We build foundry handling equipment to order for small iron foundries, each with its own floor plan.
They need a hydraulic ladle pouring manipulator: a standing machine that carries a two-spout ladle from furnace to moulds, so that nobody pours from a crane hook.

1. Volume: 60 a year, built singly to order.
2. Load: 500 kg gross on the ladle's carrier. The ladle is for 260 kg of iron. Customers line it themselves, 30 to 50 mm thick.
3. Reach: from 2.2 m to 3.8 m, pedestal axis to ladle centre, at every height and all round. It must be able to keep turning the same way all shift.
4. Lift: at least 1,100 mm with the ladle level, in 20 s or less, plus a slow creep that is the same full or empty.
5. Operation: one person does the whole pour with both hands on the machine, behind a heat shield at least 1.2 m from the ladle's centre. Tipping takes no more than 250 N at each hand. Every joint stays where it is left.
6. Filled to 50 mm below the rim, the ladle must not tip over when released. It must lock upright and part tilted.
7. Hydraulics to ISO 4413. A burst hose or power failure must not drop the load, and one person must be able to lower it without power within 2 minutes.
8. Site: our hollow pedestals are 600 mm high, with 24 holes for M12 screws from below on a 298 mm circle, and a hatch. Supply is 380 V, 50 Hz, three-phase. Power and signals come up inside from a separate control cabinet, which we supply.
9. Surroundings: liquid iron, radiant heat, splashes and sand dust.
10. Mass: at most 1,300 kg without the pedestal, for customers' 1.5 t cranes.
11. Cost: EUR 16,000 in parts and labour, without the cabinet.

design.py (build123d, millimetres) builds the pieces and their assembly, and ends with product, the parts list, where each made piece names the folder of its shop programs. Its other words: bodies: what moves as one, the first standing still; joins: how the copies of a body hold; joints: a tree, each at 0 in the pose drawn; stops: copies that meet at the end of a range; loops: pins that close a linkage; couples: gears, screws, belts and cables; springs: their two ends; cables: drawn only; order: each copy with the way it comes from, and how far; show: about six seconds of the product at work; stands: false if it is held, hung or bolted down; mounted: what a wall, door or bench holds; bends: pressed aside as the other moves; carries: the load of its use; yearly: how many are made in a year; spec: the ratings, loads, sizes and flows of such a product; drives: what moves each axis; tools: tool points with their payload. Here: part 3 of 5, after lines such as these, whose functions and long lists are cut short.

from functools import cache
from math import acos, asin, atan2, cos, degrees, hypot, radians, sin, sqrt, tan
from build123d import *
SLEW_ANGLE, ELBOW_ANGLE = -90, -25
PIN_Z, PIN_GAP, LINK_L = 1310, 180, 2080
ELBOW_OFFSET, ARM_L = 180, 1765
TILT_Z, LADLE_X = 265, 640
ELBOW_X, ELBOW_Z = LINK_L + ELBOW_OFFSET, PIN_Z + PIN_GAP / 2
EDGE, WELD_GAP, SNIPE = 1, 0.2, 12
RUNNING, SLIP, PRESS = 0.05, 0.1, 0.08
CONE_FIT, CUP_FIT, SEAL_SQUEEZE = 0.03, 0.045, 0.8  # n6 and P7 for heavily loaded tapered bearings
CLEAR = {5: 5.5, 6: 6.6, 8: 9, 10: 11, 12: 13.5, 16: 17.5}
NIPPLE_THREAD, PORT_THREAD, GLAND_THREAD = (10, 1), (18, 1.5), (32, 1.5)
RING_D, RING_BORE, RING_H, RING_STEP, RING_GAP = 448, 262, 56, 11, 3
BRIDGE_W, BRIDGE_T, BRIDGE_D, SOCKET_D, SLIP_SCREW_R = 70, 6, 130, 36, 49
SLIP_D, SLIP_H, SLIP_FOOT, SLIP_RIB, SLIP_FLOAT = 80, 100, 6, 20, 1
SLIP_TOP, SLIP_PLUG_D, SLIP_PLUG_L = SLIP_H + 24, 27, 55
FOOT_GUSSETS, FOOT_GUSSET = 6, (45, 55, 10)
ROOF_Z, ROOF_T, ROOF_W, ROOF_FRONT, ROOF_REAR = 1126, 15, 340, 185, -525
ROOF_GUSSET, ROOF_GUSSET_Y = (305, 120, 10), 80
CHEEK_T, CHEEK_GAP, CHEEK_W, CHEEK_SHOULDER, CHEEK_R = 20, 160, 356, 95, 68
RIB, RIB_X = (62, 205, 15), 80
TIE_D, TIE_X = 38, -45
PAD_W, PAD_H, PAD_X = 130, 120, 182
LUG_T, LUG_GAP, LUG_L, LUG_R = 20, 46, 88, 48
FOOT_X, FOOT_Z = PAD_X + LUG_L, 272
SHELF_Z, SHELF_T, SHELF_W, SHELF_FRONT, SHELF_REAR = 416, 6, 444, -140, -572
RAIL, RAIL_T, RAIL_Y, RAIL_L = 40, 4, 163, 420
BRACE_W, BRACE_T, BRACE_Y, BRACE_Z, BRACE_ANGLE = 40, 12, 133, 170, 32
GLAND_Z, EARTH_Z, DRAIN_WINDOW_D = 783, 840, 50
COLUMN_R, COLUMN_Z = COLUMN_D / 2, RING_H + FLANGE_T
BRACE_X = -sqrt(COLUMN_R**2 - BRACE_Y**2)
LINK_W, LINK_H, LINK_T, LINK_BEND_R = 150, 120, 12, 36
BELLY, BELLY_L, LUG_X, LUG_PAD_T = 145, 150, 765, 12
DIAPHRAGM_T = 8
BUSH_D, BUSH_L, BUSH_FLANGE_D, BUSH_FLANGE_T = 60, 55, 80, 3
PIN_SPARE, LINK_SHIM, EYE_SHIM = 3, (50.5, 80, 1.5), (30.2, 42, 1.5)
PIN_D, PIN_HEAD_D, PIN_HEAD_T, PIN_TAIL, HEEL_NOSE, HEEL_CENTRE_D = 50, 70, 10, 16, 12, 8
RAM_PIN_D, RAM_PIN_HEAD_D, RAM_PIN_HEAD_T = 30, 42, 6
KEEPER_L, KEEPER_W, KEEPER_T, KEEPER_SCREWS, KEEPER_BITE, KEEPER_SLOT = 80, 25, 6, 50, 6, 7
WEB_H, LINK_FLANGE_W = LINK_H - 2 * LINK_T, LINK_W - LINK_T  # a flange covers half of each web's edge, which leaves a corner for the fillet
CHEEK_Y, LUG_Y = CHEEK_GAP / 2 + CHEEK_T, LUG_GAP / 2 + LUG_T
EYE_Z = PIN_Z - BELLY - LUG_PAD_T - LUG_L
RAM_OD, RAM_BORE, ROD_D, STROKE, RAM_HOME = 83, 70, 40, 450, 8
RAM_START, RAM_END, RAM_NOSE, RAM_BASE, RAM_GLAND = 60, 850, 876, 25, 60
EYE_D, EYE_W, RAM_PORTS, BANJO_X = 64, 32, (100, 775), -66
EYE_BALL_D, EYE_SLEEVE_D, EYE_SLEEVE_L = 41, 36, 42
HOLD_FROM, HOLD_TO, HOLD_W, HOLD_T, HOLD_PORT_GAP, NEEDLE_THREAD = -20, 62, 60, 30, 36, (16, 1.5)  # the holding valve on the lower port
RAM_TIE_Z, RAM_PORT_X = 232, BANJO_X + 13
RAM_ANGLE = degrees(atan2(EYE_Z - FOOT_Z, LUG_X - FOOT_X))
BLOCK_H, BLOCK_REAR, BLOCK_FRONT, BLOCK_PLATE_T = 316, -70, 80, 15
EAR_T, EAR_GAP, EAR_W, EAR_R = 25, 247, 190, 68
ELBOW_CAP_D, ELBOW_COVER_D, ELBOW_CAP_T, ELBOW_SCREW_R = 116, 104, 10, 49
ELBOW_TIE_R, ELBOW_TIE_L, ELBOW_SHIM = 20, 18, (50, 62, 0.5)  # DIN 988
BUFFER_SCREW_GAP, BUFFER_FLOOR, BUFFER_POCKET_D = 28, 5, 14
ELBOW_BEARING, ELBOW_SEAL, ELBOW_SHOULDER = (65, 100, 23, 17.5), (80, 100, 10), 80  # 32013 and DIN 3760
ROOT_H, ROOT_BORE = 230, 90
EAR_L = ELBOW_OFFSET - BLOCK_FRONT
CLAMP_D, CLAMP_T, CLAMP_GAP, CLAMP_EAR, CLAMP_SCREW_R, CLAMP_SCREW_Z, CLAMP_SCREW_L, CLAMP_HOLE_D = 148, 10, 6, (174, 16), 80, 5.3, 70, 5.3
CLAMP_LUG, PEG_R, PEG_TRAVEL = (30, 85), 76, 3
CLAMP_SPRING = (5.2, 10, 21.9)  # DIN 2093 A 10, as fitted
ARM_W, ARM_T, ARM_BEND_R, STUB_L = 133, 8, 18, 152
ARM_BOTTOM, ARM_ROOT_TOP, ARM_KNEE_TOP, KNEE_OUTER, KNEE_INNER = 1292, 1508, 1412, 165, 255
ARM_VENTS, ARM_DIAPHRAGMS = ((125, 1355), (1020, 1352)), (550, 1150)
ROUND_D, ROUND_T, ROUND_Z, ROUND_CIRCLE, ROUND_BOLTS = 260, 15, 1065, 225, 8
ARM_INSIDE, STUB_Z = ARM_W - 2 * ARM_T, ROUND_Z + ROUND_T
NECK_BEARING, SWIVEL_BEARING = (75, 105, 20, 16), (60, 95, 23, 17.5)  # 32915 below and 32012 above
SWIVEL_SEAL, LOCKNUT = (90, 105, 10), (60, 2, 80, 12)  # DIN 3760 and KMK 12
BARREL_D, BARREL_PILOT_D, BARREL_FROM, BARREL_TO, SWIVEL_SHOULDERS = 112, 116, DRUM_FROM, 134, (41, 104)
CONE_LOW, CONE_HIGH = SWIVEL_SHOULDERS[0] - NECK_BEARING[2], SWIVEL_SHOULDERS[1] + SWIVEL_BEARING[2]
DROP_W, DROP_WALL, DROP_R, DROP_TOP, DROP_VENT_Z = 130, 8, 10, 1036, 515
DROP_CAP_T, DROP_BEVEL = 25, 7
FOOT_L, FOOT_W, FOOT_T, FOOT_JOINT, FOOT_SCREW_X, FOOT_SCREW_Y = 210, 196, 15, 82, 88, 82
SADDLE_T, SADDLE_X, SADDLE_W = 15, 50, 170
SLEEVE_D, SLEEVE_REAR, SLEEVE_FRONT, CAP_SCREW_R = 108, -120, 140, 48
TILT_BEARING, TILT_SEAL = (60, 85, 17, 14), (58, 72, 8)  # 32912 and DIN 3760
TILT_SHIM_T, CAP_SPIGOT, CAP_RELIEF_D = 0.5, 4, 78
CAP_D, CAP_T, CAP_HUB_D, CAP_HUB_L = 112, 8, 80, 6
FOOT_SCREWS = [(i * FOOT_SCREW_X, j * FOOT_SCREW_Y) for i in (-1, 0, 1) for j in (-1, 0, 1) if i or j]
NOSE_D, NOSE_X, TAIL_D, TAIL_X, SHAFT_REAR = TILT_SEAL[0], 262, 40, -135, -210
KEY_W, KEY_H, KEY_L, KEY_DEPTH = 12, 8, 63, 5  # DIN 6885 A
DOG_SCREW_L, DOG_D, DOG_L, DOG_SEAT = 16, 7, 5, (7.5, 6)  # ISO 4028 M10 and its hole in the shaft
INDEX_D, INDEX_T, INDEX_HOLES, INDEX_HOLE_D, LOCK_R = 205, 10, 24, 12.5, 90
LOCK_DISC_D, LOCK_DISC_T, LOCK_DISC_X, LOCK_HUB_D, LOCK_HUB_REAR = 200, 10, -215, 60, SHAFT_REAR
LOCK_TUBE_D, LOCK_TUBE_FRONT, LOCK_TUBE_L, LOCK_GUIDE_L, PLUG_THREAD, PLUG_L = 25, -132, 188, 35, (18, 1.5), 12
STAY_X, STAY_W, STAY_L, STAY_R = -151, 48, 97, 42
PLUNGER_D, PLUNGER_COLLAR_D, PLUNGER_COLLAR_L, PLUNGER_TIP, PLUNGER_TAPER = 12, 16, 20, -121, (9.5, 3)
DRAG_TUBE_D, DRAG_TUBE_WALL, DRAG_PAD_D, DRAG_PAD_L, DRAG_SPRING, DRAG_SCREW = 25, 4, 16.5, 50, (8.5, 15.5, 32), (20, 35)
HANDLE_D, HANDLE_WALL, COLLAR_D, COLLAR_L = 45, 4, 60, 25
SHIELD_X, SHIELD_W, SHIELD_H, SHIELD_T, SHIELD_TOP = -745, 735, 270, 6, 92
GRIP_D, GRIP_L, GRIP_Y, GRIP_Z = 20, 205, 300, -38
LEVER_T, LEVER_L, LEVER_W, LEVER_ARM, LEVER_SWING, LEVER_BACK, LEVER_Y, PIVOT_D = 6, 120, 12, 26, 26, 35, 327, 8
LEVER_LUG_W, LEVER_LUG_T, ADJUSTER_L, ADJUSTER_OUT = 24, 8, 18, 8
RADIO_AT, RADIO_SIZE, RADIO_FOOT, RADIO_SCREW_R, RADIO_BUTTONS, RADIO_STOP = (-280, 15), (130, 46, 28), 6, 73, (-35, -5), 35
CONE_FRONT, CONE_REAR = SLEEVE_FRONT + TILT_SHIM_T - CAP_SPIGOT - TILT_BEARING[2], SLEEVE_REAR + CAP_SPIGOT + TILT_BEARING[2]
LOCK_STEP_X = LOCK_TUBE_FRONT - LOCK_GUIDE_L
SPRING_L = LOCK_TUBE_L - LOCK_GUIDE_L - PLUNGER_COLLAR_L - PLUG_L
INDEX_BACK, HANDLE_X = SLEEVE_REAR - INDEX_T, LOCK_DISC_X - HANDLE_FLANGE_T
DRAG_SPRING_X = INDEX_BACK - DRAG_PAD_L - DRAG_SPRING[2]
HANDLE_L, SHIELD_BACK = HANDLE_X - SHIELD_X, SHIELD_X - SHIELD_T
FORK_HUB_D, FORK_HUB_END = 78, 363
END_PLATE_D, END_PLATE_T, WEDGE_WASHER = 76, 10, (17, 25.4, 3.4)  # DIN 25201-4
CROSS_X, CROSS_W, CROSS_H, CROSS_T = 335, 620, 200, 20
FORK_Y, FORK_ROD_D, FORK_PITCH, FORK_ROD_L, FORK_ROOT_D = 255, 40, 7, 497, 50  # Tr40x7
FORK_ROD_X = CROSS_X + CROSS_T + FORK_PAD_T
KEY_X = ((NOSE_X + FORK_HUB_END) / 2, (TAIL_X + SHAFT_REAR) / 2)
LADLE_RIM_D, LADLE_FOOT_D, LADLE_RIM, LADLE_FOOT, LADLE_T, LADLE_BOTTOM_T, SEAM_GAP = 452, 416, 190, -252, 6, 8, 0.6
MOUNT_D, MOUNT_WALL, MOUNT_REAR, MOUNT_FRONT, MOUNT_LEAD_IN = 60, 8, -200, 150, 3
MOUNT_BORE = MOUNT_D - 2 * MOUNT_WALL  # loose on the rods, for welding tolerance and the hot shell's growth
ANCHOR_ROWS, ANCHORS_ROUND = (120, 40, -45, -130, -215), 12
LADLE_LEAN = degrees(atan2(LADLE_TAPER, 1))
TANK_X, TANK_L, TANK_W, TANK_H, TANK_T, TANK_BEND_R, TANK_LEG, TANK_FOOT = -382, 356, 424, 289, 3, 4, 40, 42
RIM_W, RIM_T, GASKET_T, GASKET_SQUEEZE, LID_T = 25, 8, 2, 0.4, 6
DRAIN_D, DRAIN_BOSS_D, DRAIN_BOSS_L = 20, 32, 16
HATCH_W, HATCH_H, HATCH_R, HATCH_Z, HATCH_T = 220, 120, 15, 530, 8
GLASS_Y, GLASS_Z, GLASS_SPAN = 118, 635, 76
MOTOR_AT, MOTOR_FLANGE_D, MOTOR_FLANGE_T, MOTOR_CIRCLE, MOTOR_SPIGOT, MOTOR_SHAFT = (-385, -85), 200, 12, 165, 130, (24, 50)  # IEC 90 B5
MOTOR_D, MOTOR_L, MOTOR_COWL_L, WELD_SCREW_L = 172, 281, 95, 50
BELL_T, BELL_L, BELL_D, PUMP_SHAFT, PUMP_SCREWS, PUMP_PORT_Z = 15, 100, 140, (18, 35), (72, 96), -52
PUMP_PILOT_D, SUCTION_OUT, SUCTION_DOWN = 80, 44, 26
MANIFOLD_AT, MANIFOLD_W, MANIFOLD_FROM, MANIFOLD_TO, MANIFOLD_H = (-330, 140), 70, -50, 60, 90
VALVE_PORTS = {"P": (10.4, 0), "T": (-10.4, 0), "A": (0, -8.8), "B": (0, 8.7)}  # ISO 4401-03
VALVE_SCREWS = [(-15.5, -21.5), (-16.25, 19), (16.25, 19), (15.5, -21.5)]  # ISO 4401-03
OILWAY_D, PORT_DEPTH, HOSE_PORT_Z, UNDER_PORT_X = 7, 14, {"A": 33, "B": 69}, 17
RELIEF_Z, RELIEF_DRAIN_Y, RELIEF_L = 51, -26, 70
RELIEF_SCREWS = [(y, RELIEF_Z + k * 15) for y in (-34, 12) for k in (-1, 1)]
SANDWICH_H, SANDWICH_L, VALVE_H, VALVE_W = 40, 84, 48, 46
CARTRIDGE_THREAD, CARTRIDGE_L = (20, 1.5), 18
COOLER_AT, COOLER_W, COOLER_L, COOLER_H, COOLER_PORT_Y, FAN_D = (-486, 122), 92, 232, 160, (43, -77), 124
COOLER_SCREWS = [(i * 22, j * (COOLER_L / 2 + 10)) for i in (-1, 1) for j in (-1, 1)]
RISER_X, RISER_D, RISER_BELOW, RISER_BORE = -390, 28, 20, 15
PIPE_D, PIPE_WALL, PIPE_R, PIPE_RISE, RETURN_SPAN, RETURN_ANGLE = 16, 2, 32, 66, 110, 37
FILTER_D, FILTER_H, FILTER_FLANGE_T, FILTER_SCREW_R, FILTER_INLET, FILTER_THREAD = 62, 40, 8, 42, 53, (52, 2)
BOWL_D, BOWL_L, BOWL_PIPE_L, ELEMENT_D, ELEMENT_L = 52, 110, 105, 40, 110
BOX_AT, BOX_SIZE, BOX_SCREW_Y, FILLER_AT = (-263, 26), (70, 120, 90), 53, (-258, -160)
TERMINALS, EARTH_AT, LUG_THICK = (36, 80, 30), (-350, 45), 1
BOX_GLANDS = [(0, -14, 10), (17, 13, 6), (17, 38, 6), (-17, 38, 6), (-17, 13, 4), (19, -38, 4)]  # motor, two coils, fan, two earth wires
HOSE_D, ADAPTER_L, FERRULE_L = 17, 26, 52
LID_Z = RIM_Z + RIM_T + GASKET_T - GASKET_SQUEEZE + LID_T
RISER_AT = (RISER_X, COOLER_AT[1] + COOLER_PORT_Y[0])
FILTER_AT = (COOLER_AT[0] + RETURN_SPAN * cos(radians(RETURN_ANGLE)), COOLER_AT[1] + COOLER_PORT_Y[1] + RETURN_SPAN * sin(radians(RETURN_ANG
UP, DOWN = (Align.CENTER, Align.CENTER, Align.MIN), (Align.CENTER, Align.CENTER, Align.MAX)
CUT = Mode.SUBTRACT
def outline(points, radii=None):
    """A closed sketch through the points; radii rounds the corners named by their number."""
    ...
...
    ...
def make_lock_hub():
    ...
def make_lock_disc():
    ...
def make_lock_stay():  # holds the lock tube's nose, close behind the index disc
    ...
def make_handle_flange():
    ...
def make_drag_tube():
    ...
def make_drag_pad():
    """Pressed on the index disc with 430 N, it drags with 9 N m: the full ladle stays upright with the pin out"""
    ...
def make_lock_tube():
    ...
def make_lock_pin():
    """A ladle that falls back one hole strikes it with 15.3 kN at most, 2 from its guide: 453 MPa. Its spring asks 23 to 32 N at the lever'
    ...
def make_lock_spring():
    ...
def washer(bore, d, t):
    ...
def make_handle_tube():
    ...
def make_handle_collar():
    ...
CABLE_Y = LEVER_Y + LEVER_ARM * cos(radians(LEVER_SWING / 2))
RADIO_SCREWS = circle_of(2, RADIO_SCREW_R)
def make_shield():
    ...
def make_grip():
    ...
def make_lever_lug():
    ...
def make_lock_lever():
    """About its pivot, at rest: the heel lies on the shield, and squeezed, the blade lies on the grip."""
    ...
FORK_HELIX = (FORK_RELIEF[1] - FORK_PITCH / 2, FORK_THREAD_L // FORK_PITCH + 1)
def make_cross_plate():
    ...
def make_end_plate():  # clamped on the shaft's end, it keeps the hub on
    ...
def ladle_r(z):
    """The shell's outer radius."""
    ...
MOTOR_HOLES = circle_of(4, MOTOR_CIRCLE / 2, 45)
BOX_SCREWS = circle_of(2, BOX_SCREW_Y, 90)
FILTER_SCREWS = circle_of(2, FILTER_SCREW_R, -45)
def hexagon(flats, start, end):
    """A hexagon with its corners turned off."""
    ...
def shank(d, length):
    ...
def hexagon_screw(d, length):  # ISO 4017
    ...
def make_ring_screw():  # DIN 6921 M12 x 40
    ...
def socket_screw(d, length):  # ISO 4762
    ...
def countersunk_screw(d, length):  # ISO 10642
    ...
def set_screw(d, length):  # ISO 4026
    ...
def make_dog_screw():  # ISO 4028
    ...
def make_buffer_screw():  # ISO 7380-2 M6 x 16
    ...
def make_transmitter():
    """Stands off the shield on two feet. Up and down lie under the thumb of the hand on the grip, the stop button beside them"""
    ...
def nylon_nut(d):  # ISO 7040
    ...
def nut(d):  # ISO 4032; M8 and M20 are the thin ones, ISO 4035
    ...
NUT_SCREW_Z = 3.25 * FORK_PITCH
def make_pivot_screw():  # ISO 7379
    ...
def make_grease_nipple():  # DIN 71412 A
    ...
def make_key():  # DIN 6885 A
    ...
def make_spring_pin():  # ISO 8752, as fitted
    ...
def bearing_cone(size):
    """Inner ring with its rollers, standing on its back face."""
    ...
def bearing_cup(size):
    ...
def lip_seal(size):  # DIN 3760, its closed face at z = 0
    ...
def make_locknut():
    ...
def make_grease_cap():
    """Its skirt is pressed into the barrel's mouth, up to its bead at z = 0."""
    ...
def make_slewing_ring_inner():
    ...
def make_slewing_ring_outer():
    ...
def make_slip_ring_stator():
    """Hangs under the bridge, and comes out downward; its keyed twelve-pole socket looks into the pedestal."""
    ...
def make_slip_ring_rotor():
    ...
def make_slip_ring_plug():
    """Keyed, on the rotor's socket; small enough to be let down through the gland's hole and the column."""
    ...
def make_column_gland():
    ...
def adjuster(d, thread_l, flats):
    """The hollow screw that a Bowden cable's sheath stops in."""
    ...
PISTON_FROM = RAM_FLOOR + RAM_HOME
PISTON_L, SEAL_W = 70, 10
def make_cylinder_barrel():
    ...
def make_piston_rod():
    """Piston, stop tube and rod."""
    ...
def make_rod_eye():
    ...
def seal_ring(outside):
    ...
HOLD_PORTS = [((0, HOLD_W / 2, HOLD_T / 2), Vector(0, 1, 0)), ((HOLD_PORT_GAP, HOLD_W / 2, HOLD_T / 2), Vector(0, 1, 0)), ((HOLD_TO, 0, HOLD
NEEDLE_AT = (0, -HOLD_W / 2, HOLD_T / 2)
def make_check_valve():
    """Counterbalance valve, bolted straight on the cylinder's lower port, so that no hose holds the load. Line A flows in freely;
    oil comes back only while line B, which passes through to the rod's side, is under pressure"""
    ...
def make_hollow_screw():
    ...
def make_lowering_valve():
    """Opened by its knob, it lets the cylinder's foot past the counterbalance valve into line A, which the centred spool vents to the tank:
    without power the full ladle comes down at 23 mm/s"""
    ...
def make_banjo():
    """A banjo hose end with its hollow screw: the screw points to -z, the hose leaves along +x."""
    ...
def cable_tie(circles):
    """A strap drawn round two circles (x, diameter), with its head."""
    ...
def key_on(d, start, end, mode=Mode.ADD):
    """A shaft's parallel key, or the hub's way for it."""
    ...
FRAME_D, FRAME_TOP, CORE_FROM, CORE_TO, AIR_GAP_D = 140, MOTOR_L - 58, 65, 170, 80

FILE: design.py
def make_motor_frame():
    """Stands on its flange; the terminal box looks to +x."""
    with BuildPart() as part:
        revolve(half_section([(MOTOR_SPIGOT, -3.5, 0), (MOTOR_FLANGE_D, 0, MOTOR_FLANGE_T), (FRAME_D - 16, MOTOR_FLANGE_T, 34), (FRAME_D, 34, FRAME_TOP)],
                             [(25.1, -3.5, 36), (FRAME_D - 12, 36, FRAME_TOP - 18), (25.1, FRAME_TOP - 18, FRAME_TOP)]), Axis.Z)
        with Locations((0, 0, 45)), PolarLocations(FRAME_D / 2 + 5, 27, 37.5, 285, endpoint=True):
            Box(16, 3, FRAME_TOP - 50, align=UP)
        with Locations((FRAME_D / 2 + 10, 0, 122)):
            Box(30, 66, 66)
        with Locations((FRAME_D / 2 + 52, 0, 122)):
            Box(60, 90, 90)
            Box(54, 84, 84, mode=CUT)
        for y, z in circle_of(4, 52, 45):
            rod_at((FRAME_D / 2 + 82, y, 122 + z), (1, 0, 0), 8, 2.5)
        rod_at((FRAME_D / 2 + 52, 45, 122), (0, 1, 0), 22, 16)
        rod_at((FRAME_D / 2 + 52, 0, 122), (0, 1, 0), 10.5, 70, CUT)
        holes(MOTOR_HOLES, 12)
    return part.part


def make_motor_cowl():
    r, foot = MOTOR_D / 2, MOTOR_L - MOTOR_COWL_L
    with BuildPart() as part:
        revolve(Plane.XZ * outline([(r - 3, foot), (r, foot), (r, MOTOR_L - 28), (r - 22, MOTOR_L), (0, MOTOR_L), (0, MOTOR_L - 2), (r - 23, MOTOR_L - 2), (r - 3, MOTOR_L - 29)], {2: 12, 3: 8, 6: 6, 7: 10}), Axis.Z)
        with Locations((0, 0, foot + 24), (0, 0, foot + 50)):
            Torus(r - 1, 1.8)
        for x, y in circle_of(3, r - 1, 30):
            rod_at((x, y, foot + 10), (x, y, 0), 9, 4)
        with Locations((0, 0, MOTOR_L)):
            for radius, count in ((22, 8), (37, 12), (52, 16)):
                with PolarLocations(radius, count):
                    Box(10, 12, 10, mode=CUT)
    return part.part


def make_motor_winding():
    with BuildPart() as part:
        revolve(half_section([(FRAME_D - 24, CORE_FROM - 24, CORE_FROM), (FRAME_D - 12, CORE_FROM, CORE_TO), (FRAME_D - 24, CORE_TO, CORE_TO + 24)], [(AIR_GAP_D + 0.6, CORE_FROM - 24, CORE_TO + 24)], 3), Axis.Z)
    return part.part


def make_motor_rotor():
    d, length = MOTOR_SHAFT
    with BuildPart() as part:
        revolve(half_section([(d, -length, 0), (25, 0, 36.1), (32, 36.1, CORE_FROM), (AIR_GAP_D, CORE_FROM, CORE_TO), (32, CORE_TO, FRAME_TOP - 18.1), (25, FRAME_TOP - 18.1, FRAME_TOP + 28), (120, FRAME_TOP + 28, FRAME_TOP + 31)], edge=0.5), Axis.Z)
        key_on(d, 5 - length, -8)
        with Locations((0, 0, FRAME_TOP + 6)), PolarLocations(42, 7):
            Box(34, 2, 23, align=UP)
    return part.part


PUMP_HOLES = [(i * PUMP_SCREWS[0] / 2, j * PUMP_SCREWS[1] / 2) for i in (-1, 1) for j in (-1, 1)]


def make_bell_housing():
    """Hangs from the motor's flange at z = 0. The coupling passes down through the bore for the pump's pilot."""
    with BuildPart() as part:
        revolve(half_section([(BELL_D, -BELL_L, -BELL_T), (MOTOR_FLANGE_D, -BELL_T, 0)], [(PUMP_PILOT_D + SLIP, -BELL_L, 16 - BELL_L), (BELL_D - 14, 16 - BELL_L, -5), (MOTOR_SPIGOT + 0.1, -5, 0)]), Axis.Z)
        holes(MOTOR_HOLES, CLEAR[10])
        for x, y in PUMP_HOLES:
            rod_at((x, y, -BELL_L), (0, 0, 1), 8, 15, CUT)
    return part.part


def make_coupling():
    motor_end, pump_end = -MOTOR_SHAFT[1], PUMP_SHAFT[1] + 8 - BELL_L
    with BuildPart() as part:
        revolve(half_section([(48, 18 - BELL_L, pump_end - 4), (55, pump_end - 4, motor_end + 10), (48, motor_end + 10, -14)]), Axis.Z)
        rod_at((0, 0, motor_end), (0, 0, 1), MOTOR_SHAFT[0], 50, CUT)
        key_on(MOTOR_SHAFT[0], motor_end, 0, CUT)
        rod_at((0, 0, pump_end), (0, 0, -1), PUMP_SHAFT[0], 50, CUT)
        key_on(PUMP_SHAFT[0], -BELL_L, pump_end, CUT)
    return part.part


PUMP_W, PUMP_GEAR_D, PUMP_IDLER_Y = 84, 34, -29


def make_pump_body():
    """Hangs from the bell housing at z = 0; suction on -x, pressure on +x."""
    with BuildPart() as part:
        with BuildSketch():
            RectangleRounded(PUMP_SCREWS[0] + 18, PUMP_SCREWS[1] + 18, 9)
        extrude(amount=-16)
        with BuildSketch(Plane.XY.offset(-16)):
            with Locations((0, -6)):
                RectangleRounded(54, 100, 12)
        extrude(amount=-74)
        rod_at((0, 0, 0), (0, 0, 1), PUMP_PILOT_D, 5)
        rod_at((-PUMP_W / 2, PUMP_IDLER_Y / 2, PUMP_PORT_Z), (1, 0, 0), 34, PUMP_W)
        holes(PUMP_HOLES, CLEAR[8])
        rod_at((0, 0, -78), (0, 0, 1), PUMP_SHAFT[0] + 0.1, 90, CUT)
        rod_at((0, 0, PUMP_PORT_Z - 6.1), (0, 0, 1), PUMP_GEAR_D + 0.2, 12.2, CUT)
        rod_at((-PUMP_W / 2, PUMP_IDLER_Y / 2, PUMP_PORT_Z), (1, 0, 0), 10, PUMP_W, CUT)
        for side in (-1, 1):
            rod_at((side * PUMP_W / 2, PUMP_IDLER_Y / 2, PUMP_PORT_Z), (-side, 0, 0), PORT_THREAD[0], PORT_DEPTH, CUT)
    return part.part


def make_pump_shaft():
    d, top = PUMP_SHAFT[0], PUMP_SHAFT[1] + 8
    with BuildPart() as part:
        revolve(half_section([(d, -76, PUMP_PORT_Z - 6), (PUMP_GEAR_D - 10, PUMP_PORT_Z - 6, PUMP_PORT_Z + 6), (d, PUMP_PORT_Z + 6, top)], edge=0.5), Axis.Z)
        with Locations((0, 0, PUMP_PORT_Z)), PolarLocations(PUMP_GEAR_D / 2 - 3.3, 12):
            Box(6, 3.4, 12)
        key_on(d, 20, top - 3)
    return part.part


def make_suction_elbow():
    """Screws into the pump along -z, sweeping 30 from its axis; its lock nut holds it with the port along +x"""
    with BuildPart() as part:
        add(hexagon(24, 0, 8))
        revolve(half_section([(PORT_THREAD[0], -12, 0), (22, 0, SUCTION_OUT)]), Axis.Z)
        rod_at((-13, 0, SUCTION_OUT), (1, 0, 0), 26, SUCTION_DOWN + 13)
        rod_at((SUCTION_DOWN, 0, SUCTION_OUT), (-1, 0, 0), PORT_THREAD[0], PORT_DEPTH, CUT)
        rod_at((-8, 0, SUCTION_OUT), (1, 0, 0), 14, SUCTION_DOWN, CUT)
        rod_at((0, 0, -12), (0, 0, 1), 12, SUCTION_OUT + 12, CUT)
    return part.part


def make_strainer():
    """Round about its own thread, so that it turns on the spot"""
    with BuildPart() as part:
        add(hexagon(24, 0, 8))
        revolve(half_section([(PORT_THREAD[0], -12, 8), (60, 8, 70)]), Axis.Z)
        rod_at((0, 0, 11), (0, 0, 1), 56, 56, CUT)
        rod_at((0, 0, -12), (0, 0, 1), 13, 24, CUT)
        for x, y in circle_of(12, 20, 15):
            rod_at((x, y, 39), (x, y, 0), 11, 20, CUT)
    return part.part


FILTER_FLOOR, FILTER_SPIGOT_D = 4 - BOWL_L, 20

def make_return_filter():
    """The head stands on the lid at z = 0 with its inlet toward +y; the bowl hangs in the tank, and its pipe ends under the oil"""
    with BuildPart() as part:
        revolve(half_section([(FILTER_SPIGOT_D, -BOWL_L - BOWL_PIPE_L, -BOWL_L), (BOWL_D, -BOWL_L, 0), (FILTER_D + 8, 0, FILTER_FLANGE_T), (FILTER_D, FILTER_FLANGE_T, FILTER_H)], edge=0), Axis.Z)
        with BuildSketch():
            SlotCenterToCenter(2 * FILTER_SCREW_R, 16, rotation=-45)
        extrude(amount=FILTER_FLANGE_T)
        with BuildSketch(), Locations((0, FILTER_INLET / 2)):
            SlotCenterToCenter(FILTER_INLET, 30, rotation=90)
        extrude(amount=FILTER_H)
        holes(FILTER_SCREWS, CLEAR[6])
        rod_at((0, 0, FILTER_FLOOR), (0, 0, 1), BOWL_D - 4, BOWL_L + FILTER_H, CUT)
        rod_at((0, 0, FILTER_H), (0, 0, -1), FILTER_THREAD[0], PORT_DEPTH, CUT)
        rod_at((0, 0, FILTER_FLOOR), (0, 0, 1), FILTER_SPIGOT_D, 10)
        Hole(FILTER_SPIGOT_D / 2 - 2)
        rod_at((0, FILTER_INLET, FILTER_H), (0, 0, -1), PORT_THREAD[0], PORT_DEPTH, CUT)
        rod_at((0, FILTER_INLET, 6), (0, 0, 1), 14, FILTER_H, CUT)
        rod_at((0, 0, 14), (0, 1, 0), 12, FILTER_INLET, CUT)
    return part.part


def make_filter_insert():
    with BuildPart() as part:
        revolve(half_section([(ELEMENT_D, 0, ELEMENT_L)]), Axis.Z)
        rod_at((0, 0, 0), (0, 0, 1), FILTER_SPIGOT_D + SLIP, ELEMENT_L - 4, CUT)
    return part.part


def make_filter_cap():
    """Its stem holds the element down on its spigot"""
    with BuildPart() as part:
        revolve(half_section([(16, FILTER_FLOOR + ELEMENT_L - FILTER_H, -12), (FILTER_THREAD[0], -12, 0), (FILTER_D, 0, 6)]), Axis.Z)
        add(hexagon(24, 6, 16))
    return part.part


def make_hose_end():
    """A straight adapter with the hose's swivel nut and ferrule."""
    with BuildPart() as part:
        add([hexagon(24, 0, 8), hexagon(22, 11, 24)])
        revolve(half_section([(PORT_THREAD[0], -12, 0), (16, 0, 26), (22, 26, FERRULE_L)], edge=0.6), Axis.Z)
        Hole(4.5)
    return part.part


def make_pipe_adapter():
    with BuildPart() as part:
        add([hexagon(27, 0, 9), hexagon(27, 12, ADAPTER_L)])
        revolve(half_section([(PORT_THREAD[0], -12, 0), (22, 0, ADAPTER_L)], edge=0.6), Axis.Z)
        Hole(5.5)
        rod_at((0, 0, ADAPTER_L), (0, 0, -1), PIPE_D, 14, CUT)
    return part.part


def valve_block(length, height):
    with BuildPart() as part:
        with BuildSketch():
            RectangleRounded(VALVE_W, length, 3)
        extrude(amount=height)
        holes(VALVE_SCREWS, CLEAR[5])
    return part.part


def cartridge_head(start, way):
    hexagon_at(start, way, 24, 10)
    rod_at(Vector(start) + Vector(way) * 10, way, 10, 14)


def make_compensator():
    """Sandwich plate: it spills the pump's surplus to T at 0.8 MPa over the working line, so that the spool's opening alone sets the speed, whatever the load.
    With the spool centred, the pump idles through it. Toward +y, a cavity between B and T takes the lowering relief."""
    mouth = (0, SANDWICH_L / 2, SANDWICH_H / 2)
    with BuildPart() as part:
        add(valve_block(SANDWICH_L, SANDWICH_H))
        cartridge_head((0, -SANDWICH_L / 2, SANDWICH_H / 2), (0, -1, 0))
        holes(list(VALVE_PORTS.values()), OILWAY_D)
        rod_at(mouth, (0, -1, 0), CARTRIDGE_THREAD[0], CARTRIDGE_L + 1, CUT)
        for x, y in (VALVE_PORTS["B"], (-7.5, 0)):
            rod_at((x, y, SANDWICH_H / 2), (0, 1, 0), 4, SANDWICH_L / 2, CUT)
    return part.part


def make_lowering_relief():
    """Limits the rod's side to what opens the counterbalance valve, so that the boom can't press the ladle down hard."""
    with BuildPart() as part:
        cartridge_head((0, 0, 0), (0, 0, 1))
        shank(CARTRIDGE_THREAD[0], CARTRIDGE_L)
    return part.part


VALVE_SEAT = 30


def make_solenoid_valve():
    with BuildPart() as part:
        add(valve_block(72, VALVE_H))
        for x, y in VALVE_SCREWS:
            rod_at((x, y, VALVE_SEAT), (0, 0, 1), 9.5, VALVE_H, CUT)
        for x, y in VALVE_PORTS.values():
            rod_at((x, y, 0), (0, 0, 1), OILWAY_D, 24, CUT)
        rod_at((0, -30, 24), (0, 1, 0), 16, 60, CUT)
        for side in (-1, 1):
            rod_at((0, side * 36, 24), (0, side, 0), 44, 52)
            rod_at((0, side * 88, 24), (0, side, 0), 28, 14)
            with Locations((0, side * 58, 44)):
                Box(28, 28, 34, align=UP)
            rod_at((14, side * 58, 66), (1, 0, 0), 15, 14)
    return part.part


GAUGE_AT = (48, -10, RELIEF_Z + 23)


def make_relief_valve():
    """On the manifold's front face, x = 0; its adjusting screw looks to +y."""
    with BuildPart() as part:
        with Locations((0, -11, RELIEF_Z)):
            Box(RELIEF_L, 62, 46, align=(Align.MIN, Align.CENTER, Align.CENTER))
        rod_at((46, 20, RELIEF_Z), (0, 1, 0), 38, 34)
        hexagon_at((46, 54, RELIEF_Z), (0, 1, 0), 19, 10)
        rod_at((46, 64, RELIEF_Z), (0, 1, 0), 10, 12)
        for y, z in RELIEF_SCREWS:
            rod_at((0, y, z), (1, 0, 0), CLEAR[6], RELIEF_L, CUT)
            rod_at((20, y, z), (1, 0, 0), 11, RELIEF_L, CUT)
        for y in (0, RELIEF_DRAIN_Y):
            rod_at((0, y, RELIEF_Z), (1, 0, 0), OILWAY_D, 50, CUT)
        rod_at(GAUGE_AT, (0, 0, -1), 14, 14, CUT)
    return part.part


def make_pressure_gauge():
    with BuildPart() as part:
        add(hexagon(17, 0, 10))
        revolve(half_section([(14, -12, 0), (11, 0, 62)], edge=0.6), Axis.Z)
        rod_at((0, -14, 88), (0, 1, 0), 63, 28)
        rod_at((0, 11, 88), (0, 1, 0), 56, 3, CUT)
    return part.part


CORE_T, FAN_Z = 32, COOLER_H / 2


def make_cooler_case():
    """The core lies toward +x, the fan toward -x."""
    with BuildPart() as part:
        Box(COOLER_W, COOLER_L, COOLER_H, align=UP)
        with BuildSketch():
            RectangleRounded(COOLER_W - 26, COOLER_L + 40, 8)
        extrude(amount=3)
        with Locations((2, 0, 6)):
            Box(COOLER_W, COOLER_L - 12, COOLER_H - 28, align=UP, mode=CUT)
        rod_at((0, 0, FAN_Z), (-1, 0, 0), FAN_D - 6, COOLER_W, CUT)
        holes(COOLER_SCREWS, CLEAR[6])
        for y in COOLER_PORT_Y:
            rod_at((0, y, COOLER_H), (0, 0, -1), PORT_THREAD[0], PORT_DEPTH, CUT)
            rod_at((0, y, COOLER_H - 18), (1, 0, 0), 7, 30, CUT)
            rod_at((0, y, COOLER_H), (0, 0, -1), 11, 20, CUT)
        rod_at((8, COOLER_L / 2, 42), (0, 1, 0), 11, 3)
    return part.part


def make_cooler_core():
    with BuildPart() as part:
        with Locations((COOLER_W / 2 - CORE_T / 2 - 1, 0, 6)):
            Box(CORE_T, COOLER_L - 12, COOLER_H - 28, align=UP)
            with Locations(*[(0, 0, 6 + 12.4 * k) for k in range(10)]):
                Box(CORE_T, COOLER_L - 50, 7, align=UP, mode=CUT)
    return part.part


def make_cooler_fan():
    with BuildPart() as part:
        with Locations(Plane((2 - COOLER_W / 2, 0, FAN_Z - 4), z_dir=(1, 0, 0), x_dir=(0, 1, 0))):
            Box(FAN_D - 2, FAN_D - 2, 36, align=UP)
            Cylinder(FAN_D / 2 - 5, 30, align=UP, mode=CUT)
            Cylinder(24, 32, align=UP)
            with PolarLocations(37, 5), Locations(Pos(0, 0, 15) * Rot(30, 0, 0)):
                Box(32, 34, 1.5)
            with Locations((0, 0, 30)), PolarLocations(41, 8):
                Cylinder(14, 6, align=UP, mode=CUT)
    return part.part


FAN_PLUG = (-22, COOLER_L / 2 + 17, COOLER_H - 32)


def make_fan_plug():
    with BuildPart() as part:
        with Locations(FAN_PLUG):
            Box(32, 34, 32)
        fillet(part.edges().filter_by(Axis.Y), 4)
        rod_at(FAN_PLUG, (0, 0, -1), 17, 32)
    return part.part


def make_fan_guard():
    """Wire rings along z, on two cross wires."""
    with BuildPart() as part:
        for radius in range(14, FAN_D // 2 + 1, 8):
            revolve(Plane.XZ * Pos(radius, 3) * Face(Wire.make_rect(2, 2)), Axis.Z)
        with Locations((0, 4, 0), (0, -4, 0)):
            Box(FAN_D + 22, 2, 3, align=UP)
        for x, y in circle_of(2, FAN_D / 2 + 10):
            rod_at((x, y, 0), (0, 0, 1), 12, 4)
            rod_at((x, y, 4), (0, 0, 1), 8, 3)
    return part.part


def make_junction_box():
    """Holds the terminal strip; a gland looks to +x for the supply, and six more look up."""
    w, length, height = BOX_SIZE
    with BuildPart() as part:
        with BuildSketch():
            RectangleRounded(w, length, 5)
        extrude(amount=height)
        with Locations((0, 0, 4)):
            Box(w - 6, length - 26, height - 7, align=UP, mode=CUT)
            Box(*TERMINALS, align=UP)
        for x, y in BOX_SCREWS:
            rod_at((x, y, 0), (0, 0, 1), CLEAR[5], height, CUT)
            rod_at((x, y, 10), (0, 0, 1), 9.5, height, CUT)
        rod_at((w / 2, -BOX_AT[1], GLAND_Z - LID_Z), (1, 0, 0), 28, 20)
        rod_at((w / 2 - 4, -BOX_AT[1], GLAND_Z - LID_Z), (1, 0, 0), 14.2, 30, CUT)
        for x, y, d in BOX_GLANDS:
            rod_at((x, y, height), (0, 0, 1), d + 9, 14)
            rod_at((x, y, height - 4), (0, 0, 1), d + 0.4, 20, CUT)
    return part.part


def make_filler():
    with BuildPart() as part:
        revolve(half_section([(22, -10, 0), (30, 0, 18), (46, 18, 44)], edge=2), Axis.Z)
        rod_at((0, 0, -10), (0, 0, 1), 14, 46, CUT)
    return part.part


def make_level_glass():
    """Lies along y on the wall at z = 0; two hollow studs pass through."""
    with BuildPart() as part:
        with BuildSketch():
            SlotOverall(GLASS_SPAN + 36, 38, rotation=90)
        extrude(amount=18)
        with Locations((0, 0, 18)):
            Box(16, GLASS_SPAN - 24, 8, mode=CUT)
        for x, y in circle_of(2, GLASS_SPAN / 2, 90):
            rod_at((x, y, 0), (0, 0, -1), 10, 15)
            hexagon_at((x, y, 18), (0, 0, 1), 17, 5)
            rod_at((x, y, -15), (0, 0, 1), 4, 24, CUT)
    return part.part


# ---------------------------------------------------------------- frames, and where the copies stand

COLUMN = Rot(0, 0, SLEW_ANGLE)
UPPER, LOWER = COLUMN * Pos(0, 0, PIN_Z + PIN_GAP), COLUMN * Pos(0, 0, PIN_Z)
BLOCK = COLUMN * Pos(LINK_L, 0, ELBOW_Z)
ELBOW = COLUMN * Pos(ELBOW_X, 0, ELBOW_Z)
RAM = COLUMN * Pos(FOOT_X, 0, FOOT_Z) * Rot(0, 90 - RAM_ANGLE, 0)
ARM = COLUMN * Pos(ELBOW_X, 0, 0) * Rot(0, 0, ELBOW_ANGLE)
ROOT = ARM * Pos(0, 0, ELBOW_Z)
SWIVEL = ARM * Pos(ARM_L, 0, DROP_TOP)
HEAD = ARM * Pos(ARM_L, 0, TILT_Z)
LADLE = HEAD * Pos(LADLE_X, 0, (FORK_ROD_D - MOUNT_BORE) / 2)
LID = COLUMN * Pos(0, 0, LID_Z)
MOTOR = LID * Pos(*MOTOR_AT, BELL_T)
PUMP = MOTOR * Pos(0, 0, -BELL_L)
MANIFOLD = LID * Pos(*MANIFOLD_AT)
COOLER = LID * Pos(*COOLER_AT)
BRIDGE = COLUMN * Pos(0, 0, RING_H - RING_STEP)
SLIP_RING = BRIDGE * Pos(0, 0, -SLIP_FOOT)
DRAIN = COLUMN * Pos(TANK_X, 0, SHELF_Z + TANK_LEG - DRAIN_BOSS_L)
LEVER = HEAD * Pos(SHIELD_BACK - LEVER_BACK, LEVER_Y, GRIP_Z - LEVER_T / 2)
X, Y, Z, OVER = Vector(1, 0, 0), Vector(0, 1, 0), Vector(0, 0, 1), Rot(180, 0, 0)
SIDES = (1, -1)


def upright(x=0, y=0, z=0):
    """A plate in the plane of the boom; its thickness runs from y toward -y."""
    return Pos(x, y, z) * Rot(90, 0, 0)


def across(x=0, y=0, z=0):
    """A plate or round piece square to the boom; its z runs along +x, its x along +y."""
    return Location(Plane((x, y, z), x_dir=Y, z_dir=X))


def facing(at, way, x_dir=None):
    return Location(Plane(at, x_dir=x_dir, z_dir=way))


def pair(y, t):
    """Where two upright plates of thickness t start, their inner faces y from the middle."""
    return (y + t, -y)


def spot(frame, x=0, y=0, z=0):
    return [round(v, 3) for v in (frame * Pos(x, y, z)).position]


def way(frame, vector):
    return [round(v, 5) for v in (frame * Pos(vector)).position - frame.position]


def pin_place(frame, y):
    """A pin whose tail stands out of the -y face, its slot toward the lug's or cheek's foot."""
    return frame * facing((0, -y, 0), Y, -X)


def keeper_place(pin, d):
    return pin * Pos(0, -keeper_offset(d), 0) * OVER


LINK_EYES = [UPPER, UPPER * Pos(LINK_L, 0, 0), LOWER * Pos(LINK_L, 0, 0), LOWER]
LUG_FRAMES = [COLUMN * Pos(FOOT_X, 0, FOOT_Z) * Rot(0, 90, 0), COLUMN * Pos(LUG_X, 0, EYE_Z) * Rot(0, 180, 0)]
LINK_PINS = [pin_place(eye, CHEEK_Y) for eye in LINK_EYES]
RAM_PINS = [pin_place(frame, LUG_Y) for frame in LUG_FRAMES]
KEEPERS = [keeper_place(pin, PIN_D) for pin in LINK_PINS] + [keeper_place(pin, RAM_PIN_D) for pin in RAM_PINS]
ELBOW_BEARINGS = [Pos(0, 0, -ELBOW_CONE), Pos(0, 0, ELBOW_CONE) * OVER]
NECK, SWIVEL_TOP = SWIVEL * Pos(0, 0, CONE_LOW), SWIVEL * Pos(0, 0, CONE_HIGH) * OVER
TILT_BEARINGS = [HEAD * across(CONE_FRONT), HEAD * across(CONE_REAR) * OVER]
FRONT_CAP, INDEX_DISC = HEAD * across(SLEEVE_FRONT + TILT_SHIM_T), HEAD * across(SLEEVE_REAR) * OVER
HOLDING_VALVE, BANJO = RAM * facing((RAM_PORT_X, 0, RAM_PORTS[0]), -X, Z), RAM * facing((RAM_PORT_X, 0, RAM_PORTS[1]), -X, -Z)
BUFFERS = [ELBOW * across(-EAR_L, y, z) * Rot(0, 0, 180 * (y < 0)) for y, z in BUFFER_SEATS]
CLAMPS = [ELBOW * Pos(0, 0, EAR_T - ELBOW_END) * Rot(0, 0, -90), SWIVEL * Rot(0, 0, 45)]
CLAMP_HALVES = [clamp * Rot(0, 0, turn) for clamp in CLAMPS for turn in (180, 0)]
CLAMP_SEATS = [clamp * facing((side * CLAMP_SCREW_R, -CLAMP_GAP / 2 - CLAMP_EAR[1], CLAMP_SCREW_Z), -Y, X) for clamp in CLAMPS for side in SIDES]
RADIO = HEAD * across(SHIELD_BACK, *RADIO_AT) * OVER
HATCH = COLUMN * upright(TANK_X, -TANK_W / 2, HATCH_Z)
HATCH_COVER = HATCH * Pos(0, 0, RIM_T + GASKET_T - GASKET_SQUEEZE)
FILTER = LID * Pos(*FILTER_AT)
SUCTION = PUMP * facing((-PUMP_W / 2, PUMP_IDLER_Y / 2, PUMP_PORT_Z), -X, -Z)
HOSE_ENDS = [*(MANIFOLD * facing((0, MANIFOLD_TO, z), Y) for z in HOSE_PORT_Z.values()), *(MANIFOLD * facing((side * UNDER_PORT_X, 0, 0), -Z, Y) for side in SIDES),
             PUMP * facing((PUMP_W / 2, PUMP_IDLER_Y / 2, PUMP_PORT_Z), X), LID * facing((*RISER_AT, -LID_T - RISER_BELOW), -Z),
             *(HOLDING_VALVE * facing(mouth, out, Z) for mouth, out in HOLD_PORTS)]
HOSE_TIES = [COLUMN * facing((-125, 216, 374), (1, -0.4, -0.75), (0.6, 0, 0.8)), COLUMN * facing((25, 184, 322), (1, -0.15, 0), Z)]
EARTH_LUGS = [LID * Pos(*EARTH_AT), COLUMN * facing((-COLUMN_R, 0, EARTH_Z), -X, -Y)]
TIE_OFFSET, RAM_HOSE_R, RAM_TIE = HOSE_D / 2, HOLD_T / 2 - RAM_PORT_X, RAM * Pos(0, 0, RAM_TIE_Z) * Rot(0, 0, 180)
FORK_NUT_X = LADLE_X + MOUNT_FRONT
FORK_NUTS = [HEAD * across(FORK_NUT_X, side * FORK_Y) * Rot(0, 0, 360 * ((FORK_NUT_X - FORK_ROD_X - FORK_HELIX[0]) / FORK_PITCH - 0.5)) for side in SIDES]
SET_SCREWS = [*(place * facing((0, FORK_ROD_D / 2 + 10, NUT_SCREW_Z), Y) for place in FORK_NUTS), HEAD * facing((KEY_X[0], NOSE_D / 2 + KEY_H - KEY_DEPTH + 10, 0), Y)]
ANCHORS = [(360 * (k + row % 2 / 2 + 0.25) / ANCHORS_ROUND, z, 50 + 40 * ((k + row) % 3)) for row, z in enumerate(ANCHOR_ROWS) for k in range(ANCHORS_ROUND)]
ANCHORS = [(angle, z, twist) for angle, z, twist in ANCHORS if z < 0 or abs(angle % 180 - 90) > (30 if z > 100 else 15)]


def anchor_place(angle, z, twist):
    return LADLE * Rot(0, 0, angle) * Pos(ladle_r(z) - LADLE_T - WELD_GAP, 0, z) * Rot(0, LADLE_LEAN, 0) * Rot(twist, 0, 0) * Rot(0, 0, 90)


def each(piece, places):
    return [place * piece for place in places]


if __name__ == "__main__":
    assembly = Compound(children=[
        COLUMN * make_slewing_ring_inner(),  # Slewing ring inner-1
        COLUMN * make_slewing_ring_outer(),  # Slewing ring outer-1
        *each(make_ring_screw(), [COLUMN * Pos(x, y, COLUMN_Z) for x, y in RING_HOLES]),  # Ring screw
        BRIDGE * make_slip_ring_bridge(),  # Slip ring bridge-1
        *each(countersunk_screw(5, 16), [BRIDGE * Pos(x, y, BRIDGE_T) for x, y in BRIDGE_SCREWS]),  # Bridge screw
        SLIP_RING * make_slip_ring_stator(),  # Slip ring stator-1
        SLIP_RING * make_slip_ring_rotor(),  # Slip ring rotor-1
        SLIP_RING * Pos(0, 0, SLIP_TOP) * make_slip_ring_plug(),  # Slip ring plug-1
        *each(socket_screw(5, 12), [SLIP_RING * Pos(x, y) * OVER for x, y in SLIP_SCREWS]),  # Slip ring screw
        COLUMN * Pos(0, 0, RING_H) * make_base_flange(),  # Base flange-1
        COLUMN * Pos(0, 0, COLUMN_Z) * make_column_pipe(),  # Column pipe-1
        *each(make_foot_gusset(), [COLUMN * Rot(0, 0, 360 * k / FOOT_GUSSETS) * upright(COLUMN_R, FOOT_GUSSET[2] / 2, COLUMN_Z) for k in range(FOOT_GUSSETS)]),  # Foot gusset
        COLUMN * Pos(0, 0, ROOF_Z - ROOF_T) * make_roof_plate(),  # Roof plate-1
        *each(make_roof_gusset(), [COLUMN * upright(-sqrt(COLUMN_R**2 - ROOF_GUSSET_Y**2), y, ROOF_Z - ROOF_T) * Rot(0, 0, 180) for y in pair(ROOF_GUSSET_Y, ROOF_GUSSET[2])]),  # Roof gusset
        UPPER * upright(y=CHEEK_Y) * make_cheek(),  # Cheek-1
        UPPER * upright(y=-CHEEK_GAP / 2) * make_keeper_cheek(),  # Keeper cheek-1
        *each(make_cheek_rib(), [COLUMN * Rot(0, 0, turn) * across(x - RIB[2] / 2, CHEEK_Y, ROOF_Z) for turn in (0, 180) for x in (RIB_X, -RIB_X)]),  # Cheek rib
        COLUMN * upright(TIE_X, CHEEK_GAP / 2, ELBOW_Z) * make_tie_bar(),  # Tie bar-1
        COLUMN * Pos(0, 0, FOOT_Z - PAD_H / 2) * make_column_pad(),  # Column pad-1
        *each(make_lug(), [frame * upright(y=LUG_Y) for frame in LUG_FRAMES]),  # Lug
        *each(make_keeper_lug(), [frame * upright(y=-LUG_GAP / 2) for frame in LUG_FRAMES]),  # Keeper lug
        COLUMN * Pos(0, 0, SHELF_Z - SHELF_T) * make_shelf(),  # Shelf-1
        *each(make_shelf_rail(), [COLUMN * facing((SHELF_REAR + 2, RAIL_Y, SHELF_Z - SHELF_T), X, -Y), COLUMN * facing((SHELF_REAR + 2, -RAIL_Y, SHELF_Z - SHELF_T), X, -Z)]),  # Shelf rail
        COLUMN * Pos(BRACE_X, -BRACE_Y, BRACE_Z) * Rot(0, BRACE_ANGLE - 90, 0) * make_right_brace(),  # Right brace-1
        COLUMN * Pos(BRACE_X, BRACE_Y, BRACE_Z) * Rot(0, BRACE_ANGLE - 90, 0) * make_left_brace(),  # Left brace-1
        COLUMN * facing((-COLUMN_R, 0, GLAND_Z), -X) * make_column_gland(),  # Column gland-1
        *each(make_link_boss(), [eye * upright(y=LINK_W / 2) for eye in LINK_EYES]),  # Link boss
        *each(make_link_bush(), [eye * facing(Y * side * LINK_W / 2, Y * side) for eye in LINK_EYES for side in SIDES]),  # Link bush
        *each(washer(*LINK_SHIM), [eye * facing(Y * side * (LINK_W / 2 + BUSH_FLANGE_T), Y * side) for eye in LINK_EYES for side in SIDES]),  # Link shim
        *each(make_upper_web(), [UPPER * upright(y=y) for y in pair(LINK_W / 2 - LINK_T, LINK_T)]),  # Upper web
        *each(make_lower_web(), [LOWER * upright(y=y) for y in pair(LINK_W / 2 - LINK_T, LINK_T)]),  # Lower web
        *each(make_link_flange(), [UPPER * Pos(LINK_L / 2, 0, -LINK_H / 2), UPPER * Pos(LINK_L / 2, 0, WEB_H / 2), LOWER * Pos(LINK_L / 2, 0, WEB_H / 2)]),  # Link flange
        LOWER * upright() * make_belly_flange(),  # Belly flange-1
        *each(make_link_diaphragm(), [UPPER * across(LINK_L * k / 3, 0, -WEB_H / 2) for k in (1, 2)]),  # Link diaphragm
        *each(make_belly_diaphragm(), [LOWER * across(LUG_X + x - DIAPHRAGM_T / 2, 0, LINK_T - BELLY) for x in (-LUG_R, LUG_R)]),  # Belly diaphragm
        LOWER * Pos(LUG_X, 0, -BELLY - LUG_PAD_T) * make_lug_pad(),  # Lug pad-1
        *each(make_link_pin(), LINK_PINS[:3]),  # Link pin
        LINK_PINS[3] * make_heel_pin(),  # Heel pin-1
        *each(make_cylinder_pin(), RAM_PINS),  # Cylinder pin
        *each(make_keeper(), KEEPERS),  # Keeper
        *each(hexagon_screw(8, 20), [keeper * Pos(x, y, KEEPER_T) for keeper in KEEPERS for x, y in circle_of(2, KEEPER_SCREWS / 2)]),  # Keeper screw
        *each(make_grease_nipple(), [pin * Pos(0, 0, -PIN_TAIL) * OVER for pin in LINK_PINS] + [ROOT * facing((-ARM_W / 2, 0, 0), -X), HEAD * facing((0, SLEEVE_D / 2, 0), Y), SWIVEL * facing((-ROUND_D / 2, 0, SWIVEL_JOINT - ROUND_T / 2), -X)]),  # Grease nipple
        RAM * make_cylinder_barrel(),  # Cylinder barrel-1
        RAM * make_piston_rod(),  # Piston rod-1
        RAM * make_rod_eye(),  # Rod eye-1
        RAM * Pos(0, 0, PISTON_FROM + (PISTON_L - SEAL_W) / 2 + 1) * seal_ring(RAM_BORE + 2 * SEAL_SQUEEZE),  # Piston seal-1
        *each(seal_ring(ROD_D + 10), [RAM * Pos(0, 0, z + 1) for z in (RAM_END - 25, RAM_NOSE - 14)]),  # Rod seal
        *each(washer(*EYE_SHIM), [frame * facing(Y * side * EYE_SLEEVE_L / 2, Y * side) for frame in LUG_FRAMES for side in SIDES]),  # Eye shim
        HOLDING_VALVE * make_check_valve(),  # Check valve-1
        HOLDING_VALVE * Pos(0, 0, HOLD_T) * make_hollow_screw(),  # Hollow screw-1
        HOLDING_VALVE * facing(NEEDLE_AT, -Y) * make_lowering_valve(),  # Lowering valve-1
        BANJO * make_banjo(),  # Banjo-1
        RAM_TIE * cable_tie([(0, RAM_OD), (RAM_HOSE_R, HOSE_D + 0.6)]),  # Cylinder tie-1
        BLOCK * upright(y=CHEEK_Y) * make_block_side(),  # Block side-1
        BLOCK * upright(y=-CHEEK_GAP / 2) * make_keeper_side(),  # Keeper side-1
        BLOCK * across(BLOCK_FRONT - BLOCK_PLATE_T) * make_block_front(),  # Block front-1
        *each(make_elbow_buffer(), BUFFERS),  # Elbow buffer
        *each(make_buffer_screw(), [buffer * Pos(x, y, BUFFER_FLOOR) for buffer in BUFFERS for x, y in BUFFER_SCREWS]),  # Buffer screw
        *each(make_ear(), [ELBOW * Pos(0, 0, z - ELBOW_END) * Rot(0, 0, -90) for z in (EAR_T + EAR_GAP, 0)]),  # Ear
        ELBOW * make_elbow_pin(),  # Elbow pin-1
        ELBOW * Pos(0, 0, -ELBOW_END) * OVER * make_elbow_cap(),  # Elbow cap-1
        ELBOW * Pos(0, 0, ELBOW_PIN_TOP) * washer(*ELBOW_SHIM),  # Elbow shim-1
        ELBOW * Pos(0, 0, ELBOW_END) * make_elbow_cover(),  # Elbow cover-1
        *each(hexagon_screw(8, 25), [ELBOW * turn * Pos(x, y, ELBOW_END + ELBOW_CAP_T) for turn, points in ((Pos(), ELBOW_TIES), (OVER, ELBOW_SCREWS + ELBOW_TIES)) for x, y in points]),  # Elbow screw
        *each(make_drag_clamp(), CLAMP_HALVES),  # Drag clamp

        *each(make_dog_screw(), [CLAMP_HALVES[k] * Pos(0, PEG_R, DOG_SCREW_L - DOG_L) for k in (0, 2, 3)]),  # Peg screw
        *each(washer(*CLAMP_SPRING), CLAMP_SEATS),  # Clamp spring
        *each(socket_screw(5, CLAMP_SCREW_L), [seat * Pos(0, 0, -CLAMP_GAP - 2 * CLAMP_EAR[1]) * OVER for seat in CLAMP_SEATS]),  # Clamp screw
        *each(nylon_nut(5), [seat * Pos(0, 0, CLAMP_SPRING[2]) for seat in CLAMP_SEATS]),  # Clamp nut
        *each(make_elbow_spacer(), [ELBOW * place * OVER for place in ELBOW_BEARINGS]),  # Elbow spacer
        *each(bearing_cone(ELBOW_BEARING), [ELBOW * place for place in ELBOW_BEARINGS]),  # Elbow cone
        *each(bearing_cup(ELBOW_BEARING), [ELBOW * place for place in ELBOW_BEARINGS]),  # Elbow cup
        *each(lip_seal(ELBOW_SEAL), [ELBOW * place * Pos(0, 0, ELBOW_CONE - ROOT_H / 2 + EDGE) for place in ELBOW_BEARINGS]),  # Elbow seal
        ROOT * make_arm_root(),  # Arm root-1
        *each(make_arm_web(), [ARM * upright(y=y) for y in pair(ARM_INSIDE / 2, ARM_T)]),  # Arm web
        ARM * upright() * make_arm_top(),  # Arm top-1
        ARM * across(ARM_L + STUB_L / 2 - ARM_T, 0, STUB_Z) * make_arm_front(),  # Arm front-1
        ARM * upright() * make_arm_bottom(),  # Arm bottom-1
        ARM * across(ARM_DIAPHRAGMS[0], 0, ARM_BOTTOM + ARM_T) * make_root_diaphragm(),  # Root diaphragm-1
        ARM * across(ARM_DIAPHRAGMS[1], 0, ARM_BOTTOM + ARM_T) * make_knee_diaphragm(),  # Knee diaphragm-1
        ARM * Pos(ARM_L, 0, ROUND_Z) * make_round_flange(),  # Round flange-1
        ARM * Pos(ARM_L, 0, ROUND_Z - ROUND_T) * make_swivel_flange(),  # Swivel flange-1
        *each(hexagon_screw(12, 45), [ARM * Pos(ARM_L + x, y, ROUND_Z - ROUND_T) * OVER for x, y in ROUND_HOLES]),  # Flange bolt
        *each(nut(12), [ARM * Pos(ARM_L + x, y, STUB_Z) for x, y in ROUND_HOLES]),  # Flange nut
        SWIVEL * make_swivel_barrel(),  # Swivel barrel-1
        NECK * bearing_cone(NECK_BEARING),  # Neck cone-1
        NECK * bearing_cup(NECK_BEARING),  # Neck cup-1
        SWIVEL_TOP * bearing_cone(SWIVEL_BEARING),  # Swivel cone-1
        SWIVEL_TOP * bearing_cup(SWIVEL_BEARING),  # Swivel cup-1
        SWIVEL * make_swivel_spacer(),  # Swivel spacer-1
        SWIVEL * Pos(0, 0, BARREL_TO) * make_grease_cap(),  # Grease cap-1
        SWIVEL * Pos(0, 0, BARREL_FROM + EDGE) * lip_seal(SWIVEL_SEAL),  # Swivel seal-1
        SWIVEL * Pos(0, 0, CONE_HIGH) * make_locknut(),  # Locknut-1
        SWIVEL * make_swivel_spindle(),  # Swivel spindle-1
        SWIVEL * Pos(0, 0, -DROP_CAP_T) * make_drop_cap(),  # Drop cap-1
        HEAD * Pos(0, 0, FOOT_JOINT + FOOT_T) * make_drop_tube(),  # Drop tube-1
        HEAD * Pos(0, 0, FOOT_JOINT) * make_foot_plate(),  # Foot plate-1
        *each(socket_screw(10, 30), [HEAD * Pos(x, y, FOOT_JOINT + FOOT_T) for x, y in FOOT_SCREWS]),  # Foot screw
        HEAD * Pos(0, 0, FOOT_JOINT - FOOT_T) * make_sleeve_plate(),  # Sleeve plate-1
        *each(make_saddle(), [HEAD * across(side * SADDLE_X - SADDLE_T / 2) for side in SIDES]),  # Saddle
        HEAD * across() * make_sleeve(),  # Sleeve-1
        *each(bearing_cone(TILT_BEARING), TILT_BEARINGS),  # Tilt cone
        *each(bearing_cup(TILT_BEARING), TILT_BEARINGS),  # Tilt cup
        HEAD * across(SLEEVE_FRONT) * make_tilt_shim(),  # Tilt shim-1
        *each(lip_seal(TILT_SEAL), [cap * Pos(0, 0, TILT_SEAL[2]) * OVER for cap in (FRONT_CAP, INDEX_DISC)]),  # Tilt seal
        FRONT_CAP * make_front_cap(),  # Front cap-1
        INDEX_DISC * make_index_disc(),  # Index disc-1
        *each(countersunk_screw(6, 20), [cap * Pos(x, y, t) for cap, t in ((FRONT_CAP, CAP_T), (INDEX_DISC, INDEX_T)) for x, y in CAP_SCREWS]),  # Cap screw
        *each(make_spring_pin(), [INDEX_DISC * facing((x, y, INDEX_T), Z, (x, y, 0)) for x, y in SPRING_PINS]),  # Spring pin
        HEAD * across() * Rot(0, 0, -90) * make_tilt_shaft(),  # Tilt shaft-1
        *each(make_key(), [HEAD * facing((x, d / 2 - KEY_DEPTH, 0), Y, X) for x, d in zip(KEY_X, (NOSE_D, TAIL_D))]),  # Key
        HEAD * across() * make_lock_hub(),  # Lock hub-1
        HEAD * facing((SET_SCREW_X, (SLIP - TAIL_D) / 2 + DOG_L - DOG_SCREW_L, 0), -Y) * make_dog_screw(),  # Dog screw-1
        *each(set_screw(10, 10), SET_SCREWS),  # Set screw
        HEAD * across(LOCK_DISC_X) * make_lock_disc(),  # Lock disc-1
        HEAD * across(STAY_X) * make_lock_stay(),  # Lock stay-1
        HEAD * across(LOCK_TUBE_FRONT - LOCK_TUBE_L, LOCK_R) * make_lock_tube(),  # Lock tube-1
        HEAD * across(LOCK_STEP_X, LOCK_R) * make_lock_pin(),  # Lock pin-1
        HEAD * across(LOCK_STEP_X - PLUNGER_COLLAR_L - SPRING_L, LOCK_R) * make_lock_spring(),  # Lock spring-1
        HEAD * across(LOCK_TUBE_FRONT - LOCK_TUBE_L, LOCK_R) * OVER * adjuster(PLUG_THREAD[0], PLUG_L, 22),  # Lock adjuster-1
        HEAD * across(LOCK_DISC_X + LOCK_DISC_T, *DRAG_AT) * make_drag_tube(),  # Drag tube-1
        HEAD * across(INDEX_BACK - DRAG_PAD_L, *DRAG_AT) * make_drag_pad(),  # Drag pad-1
        HEAD * across(DRAG_SPRING_X, *DRAG_AT) * washer(*DRAG_SPRING),  # Drag spring-1
        HEAD * across(DRAG_SPRING_X - DRAG_SCREW[1], *DRAG_AT) * OVER * set_screw(*DRAG_SCREW),  # Drag screw-1
        HEAD * across(HANDLE_X, *DRAG_AT) * OVER * nut(DRAG_SCREW[0]),  # Drag nut-1
        HEAD * across(HANDLE_X) * make_handle_flange(),  # Handle flange-1
        *each(hexagon_screw(10, 25), [HEAD * across(HANDLE_X, y, z) * OVER for y, z in HANDLE_SCREWS]),  # Handle screw
        HEAD * across(SHIELD_X) * make_handle_tube(),  # Handle tube-1
        *each(make_handle_collar(), [HEAD * across(x) for x in (SHIELD_X, HANDLE_X - COLLAR_L)]),  # Handle collar
        HEAD * across(SHIELD_BACK) * make_shield(),  # Shield-1
        *each(make_grip(), [HEAD * across(SHIELD_BACK - GRIP_L, side * GRIP_Y, GRIP_Z) for side in SIDES]),  # Grip
        HEAD * across(SHIELD_X + ADJUSTER_OUT, CABLE_Y, GRIP_Z) * adjuster(8, ADJUSTER_L, 13),  # Lever adjuster-1
        HEAD * across(SHIELD_X, CABLE_Y, GRIP_Z) * nut(8),  # Adjuster nut-1
        LEVER * Pos(0, 0, -LEVER_LUG_T) * Rot(0, 0, 90) * make_lever_lug(),  # Lever lug-1
        LEVER * make_lock_lever(),  # Lock lever-1
        LEVER * make_pivot_screw(),  # Pivot screw-1
        RADIO * make_transmitter(),  # Transmitter-1
        *each(socket_screw(5, 12), [RADIO * Pos(x, y, RADIO_FOOT) for x, y in RADIO_SCREWS]),  # Transmitter screw
        HEAD * across() * make_fork_hub(),  # Fork hub-1
        HEAD * across(CROSS_X) * make_cross_plate(),  # Cross plate-1
        HEAD * across(FORK_HUB_END) * make_end_plate(),  # End plate-1
        HEAD * across(FORK_HUB_END + END_PLATE_T) * washer(*WEDGE_WASHER),  # Wedge washer-1
        HEAD * across(FORK_HUB_END + END_PLATE_T + WEDGE_WASHER[2]) * hexagon_screw(16, 40),  # Fork screw-1
